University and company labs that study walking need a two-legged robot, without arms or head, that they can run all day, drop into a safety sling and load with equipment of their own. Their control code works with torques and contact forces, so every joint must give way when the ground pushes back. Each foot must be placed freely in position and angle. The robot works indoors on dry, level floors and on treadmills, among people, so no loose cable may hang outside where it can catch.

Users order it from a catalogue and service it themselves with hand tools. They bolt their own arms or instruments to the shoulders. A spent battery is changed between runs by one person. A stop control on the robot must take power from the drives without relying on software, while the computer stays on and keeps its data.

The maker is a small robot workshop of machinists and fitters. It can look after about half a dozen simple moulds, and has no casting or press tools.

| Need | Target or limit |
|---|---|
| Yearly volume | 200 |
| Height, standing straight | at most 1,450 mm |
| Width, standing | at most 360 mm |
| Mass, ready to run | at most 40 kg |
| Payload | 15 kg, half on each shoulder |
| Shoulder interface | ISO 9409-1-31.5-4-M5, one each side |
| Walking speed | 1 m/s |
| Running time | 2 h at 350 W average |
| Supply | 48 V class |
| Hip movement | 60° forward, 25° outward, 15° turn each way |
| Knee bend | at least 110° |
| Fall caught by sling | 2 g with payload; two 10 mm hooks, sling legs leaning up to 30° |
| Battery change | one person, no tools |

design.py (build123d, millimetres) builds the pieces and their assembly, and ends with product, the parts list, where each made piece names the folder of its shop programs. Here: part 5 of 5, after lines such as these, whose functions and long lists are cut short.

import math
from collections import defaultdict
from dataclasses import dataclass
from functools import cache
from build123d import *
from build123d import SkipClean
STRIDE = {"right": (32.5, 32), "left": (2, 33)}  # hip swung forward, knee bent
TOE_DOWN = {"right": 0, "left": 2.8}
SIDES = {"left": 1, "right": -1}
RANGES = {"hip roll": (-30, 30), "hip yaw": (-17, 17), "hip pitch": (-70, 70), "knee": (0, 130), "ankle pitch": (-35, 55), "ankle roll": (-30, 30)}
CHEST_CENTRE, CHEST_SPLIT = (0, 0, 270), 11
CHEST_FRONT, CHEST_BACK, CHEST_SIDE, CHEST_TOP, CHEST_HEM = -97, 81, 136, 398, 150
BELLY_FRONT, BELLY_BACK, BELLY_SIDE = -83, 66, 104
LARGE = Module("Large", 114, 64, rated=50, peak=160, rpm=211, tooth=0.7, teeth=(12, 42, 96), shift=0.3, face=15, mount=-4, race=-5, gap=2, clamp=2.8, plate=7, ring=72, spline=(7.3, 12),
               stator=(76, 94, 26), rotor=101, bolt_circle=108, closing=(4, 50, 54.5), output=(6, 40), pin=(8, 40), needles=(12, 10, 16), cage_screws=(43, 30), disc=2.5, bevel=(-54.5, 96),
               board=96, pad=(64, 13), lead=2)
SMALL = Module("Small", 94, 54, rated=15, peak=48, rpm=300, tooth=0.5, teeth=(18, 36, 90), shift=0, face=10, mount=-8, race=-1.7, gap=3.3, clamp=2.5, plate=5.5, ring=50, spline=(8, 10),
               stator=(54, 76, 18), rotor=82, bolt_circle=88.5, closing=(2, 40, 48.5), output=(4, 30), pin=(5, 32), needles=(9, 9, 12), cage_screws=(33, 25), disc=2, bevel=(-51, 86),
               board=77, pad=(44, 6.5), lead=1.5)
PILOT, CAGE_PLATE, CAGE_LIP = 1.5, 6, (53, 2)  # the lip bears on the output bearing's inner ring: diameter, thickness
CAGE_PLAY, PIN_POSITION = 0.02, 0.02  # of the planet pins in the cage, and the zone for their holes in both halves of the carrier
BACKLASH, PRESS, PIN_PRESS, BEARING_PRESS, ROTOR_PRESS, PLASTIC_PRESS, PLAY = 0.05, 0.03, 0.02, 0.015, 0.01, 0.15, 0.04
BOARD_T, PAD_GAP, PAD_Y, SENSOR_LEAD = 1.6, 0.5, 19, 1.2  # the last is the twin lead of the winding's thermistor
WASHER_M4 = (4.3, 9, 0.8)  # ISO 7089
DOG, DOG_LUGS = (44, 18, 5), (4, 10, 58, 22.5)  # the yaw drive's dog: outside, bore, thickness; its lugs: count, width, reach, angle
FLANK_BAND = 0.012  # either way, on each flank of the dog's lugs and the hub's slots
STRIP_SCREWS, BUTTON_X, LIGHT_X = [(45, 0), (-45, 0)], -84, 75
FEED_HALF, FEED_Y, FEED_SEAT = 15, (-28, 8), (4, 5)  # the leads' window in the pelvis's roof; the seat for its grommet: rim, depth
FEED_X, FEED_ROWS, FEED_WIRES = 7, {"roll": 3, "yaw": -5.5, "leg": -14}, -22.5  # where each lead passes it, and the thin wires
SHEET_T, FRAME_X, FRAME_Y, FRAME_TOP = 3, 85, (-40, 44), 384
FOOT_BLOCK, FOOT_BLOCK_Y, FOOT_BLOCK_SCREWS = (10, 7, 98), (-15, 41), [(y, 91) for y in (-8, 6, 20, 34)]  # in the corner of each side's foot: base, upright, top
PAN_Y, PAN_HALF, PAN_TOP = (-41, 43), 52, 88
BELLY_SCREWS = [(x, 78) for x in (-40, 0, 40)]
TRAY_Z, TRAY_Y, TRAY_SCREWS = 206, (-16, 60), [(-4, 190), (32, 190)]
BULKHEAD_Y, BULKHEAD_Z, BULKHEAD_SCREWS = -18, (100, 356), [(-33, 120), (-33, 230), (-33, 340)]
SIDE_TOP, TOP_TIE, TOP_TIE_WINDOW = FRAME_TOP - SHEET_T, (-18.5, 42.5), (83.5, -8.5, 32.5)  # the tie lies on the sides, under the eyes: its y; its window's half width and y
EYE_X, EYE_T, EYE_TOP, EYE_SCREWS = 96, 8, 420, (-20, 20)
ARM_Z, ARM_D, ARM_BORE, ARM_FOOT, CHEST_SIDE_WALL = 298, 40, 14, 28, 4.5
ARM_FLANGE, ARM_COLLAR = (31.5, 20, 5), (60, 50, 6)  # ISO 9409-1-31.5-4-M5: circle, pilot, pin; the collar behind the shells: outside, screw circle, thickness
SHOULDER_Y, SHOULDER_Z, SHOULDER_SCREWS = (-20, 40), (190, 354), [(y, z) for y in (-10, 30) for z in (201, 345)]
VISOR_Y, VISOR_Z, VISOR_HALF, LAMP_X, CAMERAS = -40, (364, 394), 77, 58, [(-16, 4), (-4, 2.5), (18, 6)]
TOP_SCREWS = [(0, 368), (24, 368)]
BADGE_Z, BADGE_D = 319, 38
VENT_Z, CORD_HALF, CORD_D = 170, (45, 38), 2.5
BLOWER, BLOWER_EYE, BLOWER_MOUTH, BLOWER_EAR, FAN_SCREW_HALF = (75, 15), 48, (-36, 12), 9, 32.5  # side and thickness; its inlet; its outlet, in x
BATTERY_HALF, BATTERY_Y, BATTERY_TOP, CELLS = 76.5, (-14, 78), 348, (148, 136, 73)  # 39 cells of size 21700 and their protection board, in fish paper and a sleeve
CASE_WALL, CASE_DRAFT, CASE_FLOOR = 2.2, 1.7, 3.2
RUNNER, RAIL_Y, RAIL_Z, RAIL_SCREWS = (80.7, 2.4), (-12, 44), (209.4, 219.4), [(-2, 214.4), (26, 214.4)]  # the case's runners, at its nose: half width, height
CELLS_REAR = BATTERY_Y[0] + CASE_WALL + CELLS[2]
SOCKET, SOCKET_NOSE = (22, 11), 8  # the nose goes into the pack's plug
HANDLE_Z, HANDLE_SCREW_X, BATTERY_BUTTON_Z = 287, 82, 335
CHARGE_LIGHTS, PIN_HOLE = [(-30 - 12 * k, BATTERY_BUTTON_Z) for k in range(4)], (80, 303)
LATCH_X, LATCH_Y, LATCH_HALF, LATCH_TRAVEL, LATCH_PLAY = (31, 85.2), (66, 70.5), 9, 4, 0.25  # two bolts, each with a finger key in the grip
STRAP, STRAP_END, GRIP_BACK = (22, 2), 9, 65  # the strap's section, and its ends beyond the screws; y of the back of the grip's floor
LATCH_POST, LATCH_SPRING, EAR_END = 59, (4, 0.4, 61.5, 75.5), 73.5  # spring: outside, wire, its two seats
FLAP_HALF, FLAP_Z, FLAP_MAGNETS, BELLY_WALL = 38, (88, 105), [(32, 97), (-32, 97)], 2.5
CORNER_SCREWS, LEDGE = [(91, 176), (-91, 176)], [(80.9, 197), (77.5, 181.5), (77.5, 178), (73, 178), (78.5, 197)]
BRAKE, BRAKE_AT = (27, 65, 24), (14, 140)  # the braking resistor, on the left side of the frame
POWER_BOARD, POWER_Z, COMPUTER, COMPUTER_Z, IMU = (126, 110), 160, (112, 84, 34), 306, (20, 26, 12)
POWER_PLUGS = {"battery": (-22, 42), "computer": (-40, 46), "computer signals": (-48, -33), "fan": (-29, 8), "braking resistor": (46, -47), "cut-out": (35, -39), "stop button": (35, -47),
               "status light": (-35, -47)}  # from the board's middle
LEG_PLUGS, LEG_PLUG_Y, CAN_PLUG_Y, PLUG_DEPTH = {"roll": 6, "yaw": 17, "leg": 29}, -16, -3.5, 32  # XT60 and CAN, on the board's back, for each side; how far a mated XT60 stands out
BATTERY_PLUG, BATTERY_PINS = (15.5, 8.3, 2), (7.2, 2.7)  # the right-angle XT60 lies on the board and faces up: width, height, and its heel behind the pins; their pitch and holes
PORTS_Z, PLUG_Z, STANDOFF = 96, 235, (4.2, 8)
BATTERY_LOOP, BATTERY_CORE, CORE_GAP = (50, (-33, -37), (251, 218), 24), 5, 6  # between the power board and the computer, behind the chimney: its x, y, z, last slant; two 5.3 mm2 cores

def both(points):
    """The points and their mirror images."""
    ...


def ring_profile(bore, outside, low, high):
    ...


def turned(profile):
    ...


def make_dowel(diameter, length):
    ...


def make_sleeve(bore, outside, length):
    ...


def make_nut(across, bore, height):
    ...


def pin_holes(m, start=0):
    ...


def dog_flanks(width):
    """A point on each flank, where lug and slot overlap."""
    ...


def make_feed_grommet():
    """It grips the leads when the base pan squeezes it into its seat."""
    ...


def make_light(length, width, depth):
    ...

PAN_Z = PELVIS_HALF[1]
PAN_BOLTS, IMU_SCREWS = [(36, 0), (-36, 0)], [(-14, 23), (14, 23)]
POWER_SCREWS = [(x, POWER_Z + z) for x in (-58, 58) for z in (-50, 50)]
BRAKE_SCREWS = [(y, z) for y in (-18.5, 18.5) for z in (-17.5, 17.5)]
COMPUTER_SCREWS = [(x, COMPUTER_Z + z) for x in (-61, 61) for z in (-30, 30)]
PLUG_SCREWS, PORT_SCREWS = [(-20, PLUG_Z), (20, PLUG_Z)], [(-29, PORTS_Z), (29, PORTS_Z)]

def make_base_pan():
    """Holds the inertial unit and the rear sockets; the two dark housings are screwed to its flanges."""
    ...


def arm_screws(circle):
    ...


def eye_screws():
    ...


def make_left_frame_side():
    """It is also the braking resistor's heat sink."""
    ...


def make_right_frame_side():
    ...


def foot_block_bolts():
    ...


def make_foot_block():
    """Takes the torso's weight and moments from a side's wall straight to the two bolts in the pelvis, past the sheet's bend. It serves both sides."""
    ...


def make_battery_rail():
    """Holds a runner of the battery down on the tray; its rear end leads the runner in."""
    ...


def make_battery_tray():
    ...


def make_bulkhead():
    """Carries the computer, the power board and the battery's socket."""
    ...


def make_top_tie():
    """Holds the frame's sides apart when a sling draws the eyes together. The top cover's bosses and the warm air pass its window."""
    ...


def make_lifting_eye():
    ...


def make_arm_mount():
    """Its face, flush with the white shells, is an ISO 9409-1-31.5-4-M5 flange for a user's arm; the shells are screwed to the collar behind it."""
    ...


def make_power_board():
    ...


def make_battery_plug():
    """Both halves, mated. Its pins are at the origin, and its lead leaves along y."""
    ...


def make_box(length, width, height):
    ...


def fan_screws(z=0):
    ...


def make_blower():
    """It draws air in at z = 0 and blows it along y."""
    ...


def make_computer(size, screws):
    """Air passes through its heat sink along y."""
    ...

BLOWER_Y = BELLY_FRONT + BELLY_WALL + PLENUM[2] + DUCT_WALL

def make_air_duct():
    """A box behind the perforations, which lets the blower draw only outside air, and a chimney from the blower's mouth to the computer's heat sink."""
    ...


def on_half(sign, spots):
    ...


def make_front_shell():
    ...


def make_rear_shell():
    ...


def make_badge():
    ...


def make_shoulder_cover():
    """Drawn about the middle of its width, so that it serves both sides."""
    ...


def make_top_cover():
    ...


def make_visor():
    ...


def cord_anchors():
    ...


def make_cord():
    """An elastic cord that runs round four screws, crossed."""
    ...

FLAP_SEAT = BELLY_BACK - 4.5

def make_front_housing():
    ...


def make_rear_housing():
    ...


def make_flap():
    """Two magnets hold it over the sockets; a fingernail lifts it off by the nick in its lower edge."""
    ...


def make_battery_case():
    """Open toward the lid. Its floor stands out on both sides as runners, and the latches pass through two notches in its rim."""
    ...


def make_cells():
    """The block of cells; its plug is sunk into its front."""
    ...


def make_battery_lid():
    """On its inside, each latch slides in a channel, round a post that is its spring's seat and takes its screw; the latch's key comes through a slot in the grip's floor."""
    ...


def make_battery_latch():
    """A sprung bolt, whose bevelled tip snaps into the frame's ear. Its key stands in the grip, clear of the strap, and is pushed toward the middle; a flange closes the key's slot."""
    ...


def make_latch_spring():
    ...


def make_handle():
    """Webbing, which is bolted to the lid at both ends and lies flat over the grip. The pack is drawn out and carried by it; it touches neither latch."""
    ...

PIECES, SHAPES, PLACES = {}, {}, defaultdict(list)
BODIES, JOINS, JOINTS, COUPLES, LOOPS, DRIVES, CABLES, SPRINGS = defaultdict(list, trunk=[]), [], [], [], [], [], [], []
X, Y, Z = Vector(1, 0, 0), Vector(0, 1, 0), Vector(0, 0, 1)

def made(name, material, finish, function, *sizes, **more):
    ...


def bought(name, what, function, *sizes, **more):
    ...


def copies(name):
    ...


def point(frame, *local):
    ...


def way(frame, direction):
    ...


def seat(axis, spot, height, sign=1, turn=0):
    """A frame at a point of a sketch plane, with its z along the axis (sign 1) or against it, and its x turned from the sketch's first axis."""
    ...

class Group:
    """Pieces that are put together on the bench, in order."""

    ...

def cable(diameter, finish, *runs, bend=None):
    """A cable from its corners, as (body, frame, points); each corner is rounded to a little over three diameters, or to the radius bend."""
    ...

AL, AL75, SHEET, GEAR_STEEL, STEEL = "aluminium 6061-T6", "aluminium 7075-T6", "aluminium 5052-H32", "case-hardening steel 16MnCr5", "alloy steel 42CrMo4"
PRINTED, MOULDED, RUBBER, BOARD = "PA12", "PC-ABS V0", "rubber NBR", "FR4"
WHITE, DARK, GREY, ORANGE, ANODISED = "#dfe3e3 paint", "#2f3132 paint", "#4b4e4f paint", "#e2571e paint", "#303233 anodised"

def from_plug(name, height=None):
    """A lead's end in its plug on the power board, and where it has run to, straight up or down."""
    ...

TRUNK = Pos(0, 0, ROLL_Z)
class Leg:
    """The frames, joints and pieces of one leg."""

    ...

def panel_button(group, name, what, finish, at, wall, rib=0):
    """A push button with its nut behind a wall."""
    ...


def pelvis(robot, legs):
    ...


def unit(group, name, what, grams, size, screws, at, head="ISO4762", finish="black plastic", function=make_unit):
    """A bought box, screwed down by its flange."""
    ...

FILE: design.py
def bulkhead():
    group, front = Group("bulkhead"), BULKHEAD_Y - SHEET_T
    sheet = group.put(made("Bulkhead", SHEET, "aluminium", make_bulkhead), TRUNK, "trunk")
    standoff = bought("Standoff", f"STANDOFF M3x{STANDOFF[1]}", make_sleeve, 3, *STANDOFF)
    group.put_all(standoff, [TRUNK * seat("y", spot, BULKHEAD_Y, -1) for spot in POWER_SCREWS], "trunk", -Z, 12, (sheet, "press"))
    board = group.put(made("Power board", BOARD, "green", make_power_board), at := TRUNK * seat("y", (0, POWER_Z), BULKHEAD_Y - STANDOFF[1], -1), "trunk", Z, 20)
    plug = bought("Battery plug", "right-angle board plug XT60PW-M with its lead's socket XT60H, 60 V 30 A, 60 A peak", make_battery_plug, grams=8, finish="yellow plastic")
    group.put(plug, at * Pos(*POWER_PLUGS["battery"], BOARD_T), "trunk", Z, 10, (board, "solder"))
    group.screws(("ISO4762", 3, 8), TRUNK, "y", POWER_SCREWS, BULKHEAD_Y - STANDOFF[1] - BOARD_T, -1, "trunk")
    unit(group, "Computer", "embedded computer with radio, four CAN ports and a ducted heat sink, 12 V 35 W", 480, COMPUTER, [(x, z - COMPUTER_Z) for x, z in COMPUTER_SCREWS],
         TRUNK * seat("y", (0, COMPUTER_Z), front, -1), finish=ANODISED, function=make_computer)
    unit(group, "Battery socket", "blind-mate battery socket, 60 V 60 A, 8 mm engagement, floats 1 mm each way", 18, (*SOCKET, BATTERY_Y[0] + CASE_WALL - BULKHEAD_Y + SOCKET_NOSE), [(x, 0) for x, _ in PLUG_SCREWS], TRUNK * seat("y", (0, PLUG_Z), BULKHEAD_Y, 1), "ISO7380")
    return group


def torso_frame(robot):
    floor = PAN_Z + SHEET_T
    robot.put(made("Feed grommet", RUBBER, "black rubber", make_feed_grommet), TRUNK * Pos(0, 0, PAN_Z - FEED_SEAT[1]), "trunk", Z, 20)
    robot.put(made("Base pan", SHEET, "aluminium", make_base_pan), TRUNK, "trunk", Z, 20)
    robot.screws(("ISO4762", 4, 10), TRUNK, "z", PAN_BOLTS, floor, 1, "trunk")
    unit(robot, "Inertial unit", "six-axis inertial unit, 5 V 0.5 W", 22, IMU, [(x, 0) for x, _ in IMU_SCREWS], TRUNK * Pos(0, IMU_SCREWS[0][1], floor))
    unit(robot, "Port panel", "panel with Ethernet and USB sockets", 20, (44, 14, 12), [(x, 0) for x, _ in PORT_SCREWS], TRUNK * seat("y", (0, PORTS_Z), PAN_Y[1], 1))
    for (side, s), function in zip(SIDES.items(), (make_left_frame_side, make_right_frame_side)):
        group = Group(f"{side} frame side")
        group.put(made(f"{side.title()} frame side", SHEET, "aluminium", function), TRUNK, "trunk")
        group.put(made("Arm mount", AL, "aluminium", make_arm_mount), TRUNK * seat("x", (CHEST_SPLIT, ARM_Z), s * FRAME_X, s, 90 - 90 * s), "trunk", Z, 20)
        group.screws(("ISO7380", 5, 12), TRUNK, "x", arm_screws(ARM_FOOT), s * (FRAME_X - SHEET_T), -s, "trunk")
        group.put(made("Battery rail", SHEET, "aluminium", make_battery_rail), TRUNK * Pos(s * (FRAME_X - 1.5 * SHEET_T) - SHEET_T / 2, 0, 0), "trunk", -X * s, 15)
        group.screws(("ISO7380", 4, 6), TRUNK, "x", RAIL_SCREWS, s * FRAME_X, s, "trunk")
        if side == "left":
            unit(group, "Braking resistor", "aluminium-housed resistor 6.8 ohm 100 W, with a latching 120 C thermal cut-out", 115, BRAKE, BRAKE_SCREWS, TRUNK * seat("x", BRAKE_AT, FRAME_X - SHEET_T, -1), finish="#c9a24a anodised")
        foot = TRUNK * Pos(0, (1 - s) * sum(FOOT_BLOCK_Y) / 2, 0) * Rot(0, 0, 90 - 90 * s)
        group.put(made("Foot block", AL, "aluminium", make_foot_block), foot, "trunk", -X, 35)
        group.screws(("ISO7380", 5, 10), foot, "x", FOOT_BLOCK_SCREWS, FRAME_X, 1, "trunk")
        robot.take(group, TRUNK, Z, 30)
        robot.screws(("ISO4762", 6, 25), foot, "z", foot_block_bolts(), floor + FOOT_BLOCK[0], 1, "trunk")
    robot.take(bulkhead(), TRUNK, -Y, 60)
    robot.put(made("Battery tray", SHEET, "aluminium", make_battery_tray), TRUNK, "trunk", Y, 90)
    for s in (1, -1):
        robot.screws(("ISO7380", 4, 8), TRUNK, "x", BULKHEAD_SCREWS + TRAY_SCREWS, s * FRAME_X, s, "trunk")
    robot.put(made("Top tie", SHEET, "aluminium", make_top_tie), TRUNK, "trunk", Z, 20)
    for s in (1, -1):
        robot.put(made("Lifting eye", AL75, ORANGE, make_lifting_eye), TRUNK * Pos(s * EYE_X, CHEST_SPLIT, FRAME_TOP), "trunk", Z, 20)
        robot.screws(("ISO4762", 5, 16), TRUNK, "z", [(s * x, y) for x, y in eye_screws()], SIDE_TOP - SHEET_T, -1, "trunk")


def torso_covers(robot):
    top, glass = Group("top cover"), Group("visor")
    cover = top.put(made("Top cover", PRINTED, DARK, make_top_cover), TRUNK, "trunk")
    at, middle = TRUNK * seat("y", (0, 0), VISOR_Y, -1), sum(VISOR_Z) / 2 + 5
    visor = glass.put(made("Visor", "acrylic", "black plastic", make_visor), at, "trunk")
    lamp = bought("Lamp", "LED lamp 30 x 10, 12 V 1 W", make_light, 30, 10, 2, grams=4, finish="white plastic")
    glass.put_all(lamp, [at * Pos(x, z, 0) for x, z in both([(LAMP_X, middle)])], "trunk", -Z, 10, (visor, "glue"))
    camera = bought("Camera", "depth camera module with its lead, 5 V 2 W", make_box, 50, 12, 10, grams=25, finish="black plastic")
    glass.put(camera, at * Pos(0, middle, -10), "trunk", -Z, 10, (visor, "glue"))
    top.take(glass, TRUNK, -Y, 60)
    JOINS.append([visor, cover, "glue"])
    robot.take(top, TRUNK, Z, 60)
    for s in (1, -1):
        robot.screws(("TAPPING", 2.9, 9.5), TRUNK, "x", TOP_SCREWS, s * FRAME_X, s, "trunk")

    front = Group("front housing")
    front.put(made("Front housing", PRINTED, GREY, make_front_housing), TRUNK, "trunk")
    front.put(made("Air duct", PRINTED, "black plastic", make_air_duct), TRUNK, "trunk", Y, 60)
    front.put(bought("Fan", "blower fan 75 x 15, 12 V 3 W, 20 m3/h", make_blower, grams=45, finish="black plastic"), TRUNK * seat("y", (0, VENT_Z), BLOWER_Y, -1), "trunk", -Z, 30)
    front.screws(("TAPPING", 2.9, 16), TRUNK, "y", fan_screws(VENT_Z), BLOWER_Y + BLOWER_EAR, 1, "trunk", 12)
    pegs = front.screws(("TAPPING", 2.9, 9.5), TRUNK, "y", cord_anchors(), BELLY_FRONT - 3, -1, "trunk")
    front.step([cord := front.place(bought("Chest cord", "elastic cord 2.5 mm", make_cord, grams=3, material="rubber", finish=ORANGE), TRUNK, "trunk")], in_place="wound")
    JOINS.extend([cord, peg, "tie"] for peg in pegs)
    robot.take(front, TRUNK, -Y, 110)
    robot.screws(("ISO4762", 4, 10), TRUNK, "y", BELLY_SCREWS, PAN_Y[0] - 5, -1, "trunk")
    rear, flap, magnet = Group("rear housing"), Group("rear flap"), bought("Flap magnet", "MAGNET 6x3", make_dowel, 6, 3)
    for group, function, sign in ((rear, make_rear_housing, -1), (flap, make_flap, 1)):
        holder = group.put(made(group.name.capitalize(), PRINTED, GREY, function), TRUNK, "trunk")
        group.magnets = group.put_all(magnet, [TRUNK * seat("y", spot, FLAP_SEAT, sign) for spot in FLAP_MAGNETS], "trunk", -Z, 10, (holder, "glue"))
    robot.take(rear, TRUNK, Y, 80)
    robot.screws(("ISO4762", 4, 10), TRUNK, "y", BELLY_SCREWS, PAN_Y[1] + 5, 1, "trunk")
    robot.screws(("TAPPING", 2.9, 16), TRUNK, "y", CORNER_SCREWS, CHEST_SPLIT + 4, 1, "trunk", 65)
    robot.take(flap, TRUNK, Y, 30)
    JOINS.extend([*pair, "magnet"] for pair in zip(flap.magnets, rear.magnets))

    insert = bought("Insert M3", "INSERT M3x4", turned, ring_profile(3, 4, -4, 0))
    for name, function, sign in (("Front shell", make_front_shell, -1), ("Rear shell", make_rear_shell, 1)):
        group = Group(name.lower())
        shell = group.put(made(name, MOULDED, WHITE, function), TRUNK, "trunk")
        for s in (1, -1):
            group.put_all(insert, [TRUNK * seat("x", spot, s * CHEST_SIDE, s) for spot in on_half(sign, SHOULDER_SCREWS)], "trunk", Z, 10, (shell, "press"))
        if sign < 0:
            group.put(made("Badge", PRINTED, WHITE, make_badge), TRUNK * seat("y", (0, BADGE_Z), CHEST_FRONT + 1, -1), "trunk", Z, 10, (shell, "glue"))
        robot.take(group, TRUNK, Y * sign, 130)
    for s in (1, -1):
        robot.screws(("ISO10642", 4, 10), TRUNK, "x", arm_screws(ARM_COLLAR[1]), s * CHEST_SIDE, s, "trunk")
        robot.put(made("Shoulder cover", PRINTED, GREY, make_shoulder_cover), TRUNK * Pos(s * CHEST_SIDE, sum(SHOULDER_Y) / 2, 0) * Rot(0, 0, 90 - 90 * s), "trunk", X, 20)
        robot.screws(("ISO10642", 3, 10), TRUNK, "x", SHOULDER_SCREWS, s * (CHEST_SIDE + 4), s, "trunk")


def washer_m3():
    return bought("Washer M3", "ISO7089 M3", make_sleeve, 3.2, 7, 0.5)


def battery_latch(group, side):
    """A bolt with its spring, and the screw and washer that keep it in its channel."""
    s, body, (front, rear), (_, _, start, end) = SIDES[side], f"{side} battery latch", LATCH_Y, LATCH_SPRING
    at, middle = TRUNK * Pos(0, 0, HANDLE_Z) * Rot(0, 90 - 90 * s, 0), (front + rear) / 2
    latch = group.put(made("Battery latch", PRINTED, DARK, make_battery_latch), at, body, -Y, 25)
    spring = bought("Latch spring", "compression spring 4 x 0.4, 20 free, 0.6 N/mm", make_latch_spring, material="spring steel", finish="steel", flexible=True)
    SPRINGS.append({"copy": group.put(spring, at * seat("x", (middle, 0), start), "trunk", -X, 15), "from": ["trunk", point(at, start, middle, 0)], "to": [body, point(at, end, middle, 0)]})
    group.put(washer_m3(), at * seat("y", (LATCH_POST, 0), front - LATCH_PLAY, -1), "trunk", Z, 10)
    group.screws(("TAPPING", 2.9, 9.5), at, "y", [(LATCH_POST, 0)], front - LATCH_PLAY - 0.5, -1, "trunk")
    JOINTS.append({"name": body, "type": "slide", "on": "trunk", "moves": body, "at": point(at, LATCH_POST, middle, 0), "axis": way(at, -X), "range": [0, LATCH_TRAVEL]})
    return {latch: [-s * LATCH_TRAVEL, 0, 0]}


def battery(robot):
    """It slides in from behind, and is charged off the robot through its own plug. It comes out only while one hand pinches both keys together and the other pulls the strap."""
    pack, back = Group("battery"), Group("battery lid")
    case = pack.put(made("Battery case", MOULDED, "black plastic", make_battery_case), TRUNK, "trunk")
    cells = bought("Cell block", "lithium-ion block 13S3P, 46.8 V 15 Ah, with protection board, thermistor and blind-mate plug", make_cells, grams=3300, finish="blue plastic")
    pack.put(cells, TRUNK * seat("y", (0, TRAY_Z + CASE_FLOOR + CELLS[1] / 2), BATTERY_Y[0] + CASE_WALL), "trunk", Z, 100, (case, "glue"))
    lid = back.put(made("Battery lid", PRINTED, WHITE, make_battery_lid), TRUNK, "trunk")
    panel_button(back, "Battery button", "push button 12 mm, 24 V 1 A", "#b9bdbe paint", TRUNK * seat("y", (0, BATTERY_BUTTON_Z), CHEST_BACK, 1), CHEST_BACK - BATTERY_Y[1])
    gauge = bought("Charge gauge", "four-LED charge gauge, 3.3 V 0.1 W", make_box, 44, 7, 3, grams=1, finish="green plastic")
    back.put(gauge, TRUNK * seat("y", (sum(x for x, _ in CHARGE_LIGHTS) / 4, BATTERY_BUTTON_Z), BATTERY_Y[1] - 3, 1), "trunk", -Z, 10, (lid, "glue"))
    back.put(made("Handle", "fabric", "#dfe3e3 fabric", make_handle), TRUNK * seat("y", (0, HANDLE_Z), CHEST_BACK, 1), "trunk", Z, 10)
    ends, washer = both([(HANDLE_SCREW_X, HANDLE_Z)]), bought("Washer M4", "ISO7089 M4", make_sleeve, *WASHER_M4)
    back.put_all(washer, [TRUNK * seat("y", spot, CHEST_BACK + STRAP[1], 1) for spot in ends], "trunk", Z, 10)
    back.screws(("ISO7380", 4, 10), TRUNK, "y", ends, CHEST_BACK + STRAP[1] + WASHER_M4[2], 1, "trunk")
    for piece, y in ((washer, BATTERY_Y[1]), (bought("Nut M4", "ISO4032 M4", make_nut, 7, 4, 3.2), BATTERY_Y[1] - WASHER_M4[2])):
        back.put_all(piece, [TRUNK * seat("y", spot, y, -1) for spot in ends], "trunk", Z, 10)
    drawn_back = battery_latch(back, "left") | battery_latch(back, "right")
    pack.take(back, TRUNK, Y, 25)
    robot.take(pack, TRUNK, Y, 110, aside=drawn_back)
    JOINS.append([lid, case, "glue"])


def torso_wiring():
    under, over, lamp = COMPUTER_Z - COMPUTER[1] / 2, COMPUTER_Z + COMPUTER[1] / 2, sum(VISOR_Z) / 2 + 5
    (plug_x, plug_z), plug_y = POWER_PLUGS["battery"], BULKHEAD_Y - STANDOFF[1] - BOARD_T - BATTERY_PLUG[1] / 2
    side, (rear, front), (high, low), slant = BATTERY_LOOP
    for pole, out, finish in ((BATTERY_PINS[0] / 2, 0, "red rubber"), (-BATTERY_PINS[0] / 2, CORE_GAP, "black rubber")):  # one core loops round the other
        rise = [(plug_x + pole, plug_y, z) for z in (POWER_Z + plug_z + PLUG_DEPTH, high + out)]
        loop = [(side + out, rear, high + out), (side + out, front - out, low), (pole + slant, front - out, low), (pole, front - out, PLUG_Z)]
        cable(BATTERY_CORE, finish, ("trunk", TRUNK, [*rise, *loop, (pole, BULKHEAD_Y, PLUG_Z)]))
    leads = [
        (4, from_plug("computer", under)),
        (3, [*from_plug("computer signals"), (-48, -50, 127), (-48, -50, 215), (-46, -33, 240), (-46, -33, under)]),
        (3, [(-52, -26, under), (-52, -26, 240), (-68, -26, 215), (-68, -26, 90), (-50, 32, 92), (0, 32, 92), (0, 32, PAN_Z + SHEET_T + IMU[2])]),  # inertial unit
        (3, [(52, -26, under), (52, -26, 240), (68, -26, 215), (68, -26, 88), (50, 30, 88), (16, 30, PORTS_Z), (16, PAN_Y[1], PORTS_Z)]),  # port panel
        (3, [(0, -34, over), (0, -34, lamp - 6)]),  # camera
    ]
    pairs = [
        *[[(x, -28, over), (x, -28, lamp), (x, VISOR_Y + 2, lamp)] for x in (52, -52)],  # lamps
        [*from_plug("fan"), (-29, -48, 168), (-44, -52, 160), (-44, -66, 160), (-BLOWER[0] / 2 + 1, -66, 160)],
        [*from_plug("stop button", 97), (6, -28, 92), (-3, FEED_WIRES, 78), (-3, FEED_WIRES, 0), (-8, -91, 0), (-45, -91, 7), (BUTTON_X + 6, -91, 0)],
        [*from_plug("status light", 97), (-6, -33, 85), (3, FEED_WIRES, 78), (3, FEED_WIRES, 0), (8, -91, 0), (45, -91, 7), (LIGHT_X, -91.5, 0)],
        [*from_plug("cut-out"), (35, -50, 121), (40, -50, 92), (63, -34, 92), (63, 22, 92), (63, 22, BRAKE_AT[1] - BRAKE[1] / 2)],  # over the stop button's plug
        [(0, CHEST_BACK - 12, BATTERY_BUTTON_Z), (0, CELLS_REAR, BATTERY_BUTTON_Z)],  # battery button to its protection board
        [(CHARGE_LIGHTS[1][0], BATTERY_Y[1] - 3, BATTERY_BUTTON_Z), (CHARGE_LIGHTS[1][0], CELLS_REAR, BATTERY_BUTTON_Z)],  # and the charge gauge
    ]
    for diameter, spots in leads:
        cable(diameter, "black rubber", ("trunk", TRUNK, spots))
    for spots in pairs:
        for shift, finish in ((1.25, "red plastic"), (-1.25, "black plastic")):
            cable(1.2, finish, ("trunk", TRUNK * Pos(shift, 0, 0.8 * shift), spots))
    resistor = FRAME_X - SHEET_T - BRAKE[2] / 2, BRAKE_AT[0]
    for shift in (2.5, -2.5):
        cable(2.4, "white plastic", ("trunk", TRUNK * Pos(shift, 0, 0), [*from_plug("braking resistor", 97), (*resistor, 97), (*resistor, BRAKE_AT[1] - BRAKE[1] / 2)]))


def build():
    robot, legs = Group("robot"), [Leg(side) for side in SIDES]
    pelvis(robot, legs)
    for stage in (Leg.hip, Leg.inner_thigh, Leg.outer_thigh):
        for leg in legs:
            stage(leg, robot)
    torso_frame(robot)
    torso_covers(robot)
    battery(robot)
    for leg in legs:
        leg.drives()
        leg.harness()
    torso_wiring()
    return robot.steps


def pose(left, right):
    move = {}
    for side, (roll, yaw, hip, knee, toe, tilt) in zip(SIDES, (left, right)):
        (drawn_hip, drawn_knee), s = STRIDE[side], SIDES[side]
        angles = (-s * roll, s * yaw, drawn_hip - hip, knee - drawn_knee, hip - knee + toe - (drawn_hip - drawn_knee + TOE_DOWN[side]), s * tilt)
        move.update({f"{side} {joint}": round(angle, 1) for joint, angle in zip(RANGES, angles)})
    return move


ORDER = build()
STANCE, LIFT, HEEL_STRIKE, PUSH_OFF, SIDE_STEP = (0, 0, 17, 31, 0, 0), (3, 0, 52, 100, 18, 3), (0, 0, 33, 32, 0, 0), (0, 0, 2, 33, 3, 0), (16, 14, 30, 52, 0, 16)

if __name__ == "__main__":
    assembly = Compound(children=[
        *copies("Pelvis back"),  # Pelvis back
        *copies("Large front plate"),  # Large front plate
        *copies("Large ring gear"),  # Large ring gear
        *copies("Large stator"),  # Large stator
        *copies("Large output bearing inner ring"),  # Large output bearing inner ring
        *copies("Large output bearing outer ring"),  # Large output bearing outer ring
        *copies("Large clamp ring"),  # Large clamp ring
        *copies("Countersunk screw M3x8"),  # Countersunk screw M3x8
        *copies("Large output flange"),  # Large output flange
        *copies("Large planet pin"),  # Large planet pin
        *copies("Dowel 2x50"),  # Dowel 2x50
        *copies("Large thrust washer"),  # Large thrust washer
        *copies("Large planet"),  # Large planet
        *copies("Large needle bearing"),  # Large needle bearing
        *copies("Large cage"),  # Large cage
        *copies("Countersunk screw M3x30"),  # Countersunk screw M3x30
        *copies("Wave washer"),  # Wave washer
        *copies("Large rotor hub"),  # Large rotor hub
        *copies("Rotor bearing inner ring"),  # Rotor bearing inner ring
        *copies("Rotor bearing outer ring"),  # Rotor bearing outer ring
        *copies("Large sun"),  # Large sun
        *copies("Large rotor"),  # Large rotor
        *copies("Large can"),  # Large can
        *copies("Rotor encoder magnet"),  # Rotor encoder magnet
        *copies("Output encoder magnet"),  # Output encoder magnet
        *copies("Large gap pad"),  # Large gap pad
        *copies("Driver board"),  # Driver board
        *copies("Cap screw M2.5x6"),  # Cap screw M2.5x6
        *copies("Blind grommet"),  # Blind grommet
        *copies("Grommet"),  # Grommet
        *copies("Large cap"),  # Large cap
        *copies("Cap screw M3x50"),  # Cap screw M3x50
        *copies("Cap screw M4x16"),  # Cap screw M4x16
        *copies("Cradle"),  # Cradle
        *copies("Roll pin"),  # Roll pin
        *copies("Yaw bearing inner ring"),  # Yaw bearing inner ring
        *copies("Yaw bearing outer ring"),  # Yaw bearing outer ring
        *copies("Yaw clamp"),  # Yaw clamp
        *copies("Countersunk screw M3x10"),  # Countersunk screw M3x10
        *copies("Lead clip"),  # Lead clip
        *copies("Cap screw M3x6"),  # Cap screw M3x6
        *copies("Yaw hub"),  # Yaw hub
        *copies("Dowel 4x12"),  # Dowel 4x12
        *copies("Yaw retainer"),  # Yaw retainer
        *copies("Cap screw M6x16"),  # Cap screw M6x16
        *copies("Small front plate"),  # Small front plate
        *copies("Small ring gear"),  # Small ring gear
        *copies("Small stator"),  # Small stator
        *copies("Small output flange"),  # Small output flange
        *copies("Small output bearing inner ring"),  # Small output bearing inner ring
        *copies("Small output bearing outer ring"),  # Small output bearing outer ring
        *copies("Small planet pin"),  # Small planet pin
        *copies("Dowel 2x45"),  # Dowel 2x45
        *copies("Small thrust washer"),  # Small thrust washer
        *copies("Small planet"),  # Small planet
        *copies("Small needle bearing"),  # Small needle bearing
        *copies("Small cage"),  # Small cage
        *copies("Countersunk screw M3x25"),  # Countersunk screw M3x25
        *copies("Small clamp ring"),  # Small clamp ring
        *copies("Small rotor hub"),  # Small rotor hub
        *copies("Small sun"),  # Small sun
        *copies("Small rotor"),  # Small rotor
        *copies("Small can"),  # Small can
        *copies("Small gap pad"),  # Small gap pad
        *copies("Small driver board"),  # Small driver board
        *copies("Small cap"),  # Small cap
        *copies("Cap screw M3x40"),  # Cap screw M3x40
        *copies("Yaw dog"),  # Yaw dog
        *copies("Countersunk screw M4x12"),  # Countersunk screw M4x12
        *copies("Cap screw M3x45"),  # Cap screw M3x45
        *copies("Cable cover"),  # Cable cover
        *copies("Tapping screw 2.9x16"),  # Tapping screw 2.9x16
        *copies("Pelvis shell"),  # Pelvis shell
        *copies("Cradle bearing inner ring"),  # Cradle bearing inner ring
        *copies("Cradle bearing outer ring"),  # Cradle bearing outer ring
        *copies("Dowel 4x16"),  # Dowel 4x16
        *copies("Bezel"),  # Bezel
        *copies("Front strip"),  # Front strip
        *copies("Stop button"),  # Stop button
        *copies("Panel nut"),  # Panel nut
        *copies("Status light"),  # Status light
        *copies("Tapping screw 2.9x9.5"),  # Tapping screw 2.9x9.5
        *copies("Cap screw M5x20"),  # Cap screw M5x20
        *copies("Cable lid"),  # Cable lid
        *copies("Tapping screw 2.9x6.5"),  # Tapping screw 2.9x6.5
        *copies("Side cover"),  # Side cover
        *copies("Hip ring"),  # Hip ring
        *copies("Cap screw M5x35"),  # Cap screw M5x35
        *copies("Idler cap"),  # Idler cap
        *copies("Cap screw M4x10"),  # Cap screw M4x10
        *copies("Lead saddle"),  # Lead saddle
        *copies("Left inner thigh"),  # Left inner thigh
        *copies("Idler inner ring"),  # Idler inner ring
        *copies("Idler outer ring"),  # Idler outer ring
        *copies("Knee bearing inner ring"),  # Knee bearing inner ring
        *copies("Knee bearing outer ring"),  # Knee bearing outer ring
        *copies("Knee cap"),  # Knee cap
        *copies("Right inner thigh"),  # Right inner thigh
        *copies("Left outer thigh"),  # Left outer thigh
        *copies("Knee plate"),  # Knee plate
        *copies("Left pitch guide"),  # Left pitch guide
        *copies("Right pitch guide"),  # Right pitch guide
        *copies("Lead bracket"),  # Lead bracket
        *copies("Lead tie"),  # Lead tie
        *copies("Coupling"),  # Coupling
        *copies("Cable tie"),  # Cable tie
        *copies("Knee crank"),  # Knee crank
        *copies("Crank pin"),  # Crank pin
        *copies("Countersunk screw M6x16"),  # Countersunk screw M6x16
        *copies("Knee link"),  # Knee link
        *copies("Link bearing"),  # Link bearing
        *copies("Left inner shin"),  # Left inner shin
        *copies("Ankle bush"),  # Ankle bush
        *copies("Left outer shin"),  # Left outer shin
        *copies("Knee shaft"),  # Knee shaft
        *copies("Tongue pin"),  # Tongue pin
        *copies("Foot frame"),  # Foot frame
        *copies("Heel pin"),  # Heel pin
        *copies("Ankle cross"),  # Ankle cross
        *copies("Dowel 10x20"),  # Dowel 10x20
        *copies("Dowel 10x55"),  # Dowel 10x55
        *copies("Spring pin"),  # Spring pin
        *copies("Toe shoe"),  # Toe shoe
        *copies("Heel shoe"),  # Heel shoe
        *copies("Cap screw M4x40"),  # Cap screw M4x40
        *copies("Cap screw M4x30"),  # Cap screw M4x30
        *copies("Cap screw M4x20"),  # Cap screw M4x20
        *copies("Inner rod"),  # Inner rod
        *copies("Rod end"),  # Rod end
        *copies("Rod end ball"),  # Rod end ball
        *copies("Thin nut M6"),  # Thin nut M6
        *copies("Ankle crank"),  # Ankle crank
        *copies("Rod pin"),  # Rod pin
        *copies("Rod clip"),  # Rod clip
        *copies("Crank cap"),  # Crank cap
        *copies("Button screw M6x25"),  # Button screw M6x25
        *copies("Outer rod"),  # Outer rod
        *copies("Link clip"),  # Link clip
        *copies("Hip cap"),  # Hip cap
        *copies("Thigh cover"),  # Thigh cover
        *copies("Button screw M3x8"),  # Button screw M3x8
        *copies("Right outer thigh"),  # Right outer thigh
        *copies("Right inner shin"),  # Right inner shin
        *copies("Right outer shin"),  # Right outer shin
        *copies("Feed grommet"),  # Feed grommet
        *copies("Base pan"),  # Base pan
        *copies("Inertial unit"),  # Inertial unit
        *copies("Port panel"),  # Port panel

        *copies("Left frame side"),  # Left frame side
        *copies("Arm mount"),  # Arm mount
        *copies("Button screw M5x12"),  # Button screw M5x12
        *copies("Battery rail"),  # Battery rail
        *copies("Button screw M4x6"),  # Button screw M4x6
        *copies("Braking resistor"),  # Braking resistor
        *copies("Top tie"),  # Top tie
        *copies("Lifting eye"),  # Lifting eye
        *copies("Cap screw M5x16"),  # Cap screw M5x16
        *copies("Foot block"),  # Foot block
        *copies("Button screw M5x10"),  # Button screw M5x10
        *copies("Cap screw M6x25"),  # Cap screw M6x25
        *copies("Right frame side"),  # Right frame side
        *copies("Bulkhead"),  # Bulkhead
        *copies("Standoff"),  # Standoff
        *copies("Power board"),  # Power board
        *copies("Battery plug"),  # Battery plug
        *copies("Cap screw M3x8"),  # Cap screw M3x8
        *copies("Computer"),  # Computer
        *copies("Battery socket"),  # Battery socket
        *copies("Button screw M3x6"),  # Button screw M3x6
        *copies("Battery tray"),  # Battery tray
        *copies("Button screw M4x8"),  # Button screw M4x8
        *copies("Top cover"),  # Top cover
        *copies("Visor"),  # Visor
        *copies("Lamp"),  # Lamp
        *copies("Camera"),  # Camera
        *copies("Front housing"),  # Front housing
        *copies("Air duct"),  # Air duct
        *copies("Fan"),  # Fan
        *copies("Chest cord"),  # Chest cord
        *copies("Rear housing"),  # Rear housing
        *copies("Flap magnet"),  # Flap magnet
        *copies("Rear flap"),  # Rear flap
        *copies("Front shell"),  # Front shell
        *copies("Insert M3"),  # Insert M3
        *copies("Badge"),  # Badge
        *copies("Rear shell"),  # Rear shell
        *copies("Countersunk screw M4x10"),  # Countersunk screw M4x10
        *copies("Shoulder cover"),  # Shoulder cover
        *copies("Battery case"),  # Battery case
        *copies("Cell block"),  # Cell block
        *copies("Battery lid"),  # Battery lid
        *copies("Battery button"),  # Battery button
        *copies("Charge gauge"),  # Charge gauge
        *copies("Battery latch"),  # Battery latch
        *copies("Latch spring"),  # Latch spring
        *copies("Washer M3"),  # Washer M3
        *copies("Handle"),  # Handle
        *copies("Washer M4"),  # Washer M4
        *copies("Button screw M4x10"),  # Button screw M4x10
        *copies("Nut M4"),  # Nut M4
    ])
    product = {
        "name": "SA01 biped",
        "yearly": 200,
        "pieces": PIECES,
        "bodies": BODIES,
        "joins": JOINS,
        "joints": JOINTS,
        "loops": LOOPS,
        "couples": COUPLES,
        "springs": SPRINGS,
        "drives": DRIVES,
        # Supply rails
        #   48 V battery (39 to 54.6 V), 60 A peak: cell block with its protection board, blind-mate socket, two 5.3 mm2 silicone cores, power board.
        #   48 V motor bus: charged through 2.2 ohm (25 A at most), and switched through only when it has reached 90% of the battery's voltage. The stop button
        #     and the braking resistor's cut-out, in series, open both ways; the computer reads the bus, and holds the drives off if it stays up after a stop.
        #     A chopper holds the bus under 56.5 V with that resistor (470 W), behind a 10 A fuse.
        #   48 V to each side, behind two 30 A fuses: one for the roll and the yaw module, which each have a lead, and one for the lead that runs from driver to
        #     driver: pitch, knee, inner ankle, outer ankle. Every lead has two 3.3 mm2 cores (40 A) and a CAN pair, and every plug is an XT60 (30 A, and 60 A
        #     for seconds). A large module takes 24 A at its rated torque and speed, and 35 A stalled at its peak; the controller shares the pack's 60 A.
        #   12 V, 5 A: converter with a fuse of its own, live while the drives are stopped; computer, fan, status light, and through the computer the
        #     lamps; 3.6 A in all.
        #   5 V, 1 A: the computer's USB; inertial unit and camera. 12 V, 5 V and 3.3 V, 0.2 A: on each driver board.
        # Each motor hangs on the three-phase bridge of its own driver board by three enamelled leads (large: 27 A rated, 86 A peak, 3.1 mm2; small: 12 A,
        # 38 A, 1.8 mm2), and its winding's thermistor by a twin lead; the driver cuts the current back from 110 C there, or 90 C at its transistors.
        # Both of a joint's encoders are chips on that board, under the rotor's code disc and the output's magnet. There are no holding brakes.
        # Stop button, status light, fan, braking resistor and its cut-out each have two wires to the power board. The stop button's end in a latching
        # Micro-Fit 3.0 plug and the cut-out's in a JST PH, which fit no other socket; light and fan have JST XH plugs with the same pin-out.
        "cables": CABLES,
        "order": ORDER,
        "tolerances": {**{f"{m.name} {half}": {"features": [{"at": [*(round(v, 3) for v in spot), z], "position": PIN_POSITION} for spot in pin_holes(m)]}
                          for m in (LARGE, SMALL) for half, z in (("output flange", m.bearing_z / 2), ("cage", m.cage_z - CAGE_PLATE / 2))},
                       **{name: {"features": [{"at": [round(v, 3) for v in spot], "place": FLANK_BAND} for spot in dog_flanks(width)]}
                          for name, width in (("Yaw dog", DOG_LUGS[1] - PLAY), ("Yaw hub", DOG_LUGS[1]))}},
        "balances": True,
        "tools": [{"on": f"Arm mount-{k}", "at": point(TRUNK, s * CHEST_SIDE, CHEST_SPLIT, ARM_Z), "payload_kg": 7.5} for k, s in ((1, 1), (2, -1))],
        "show": [{"move": pose(*legs), "seconds": 0.8} for legs in ((LIFT, STANCE), (HEEL_STRIKE, PUSH_OFF), (STANCE, LIFT), (PUSH_OFF, HEEL_STRIKE), (SIDE_STEP, STANCE), (STANCE, STANCE), (STANCE, SIDE_STEP), (PUSH_OFF, HEEL_STRIKE))],
        "spec": {"grams": 40000, "size": [323, None, 1290], "volts": 48, "watts": 350, "run_hours": 2},
    }
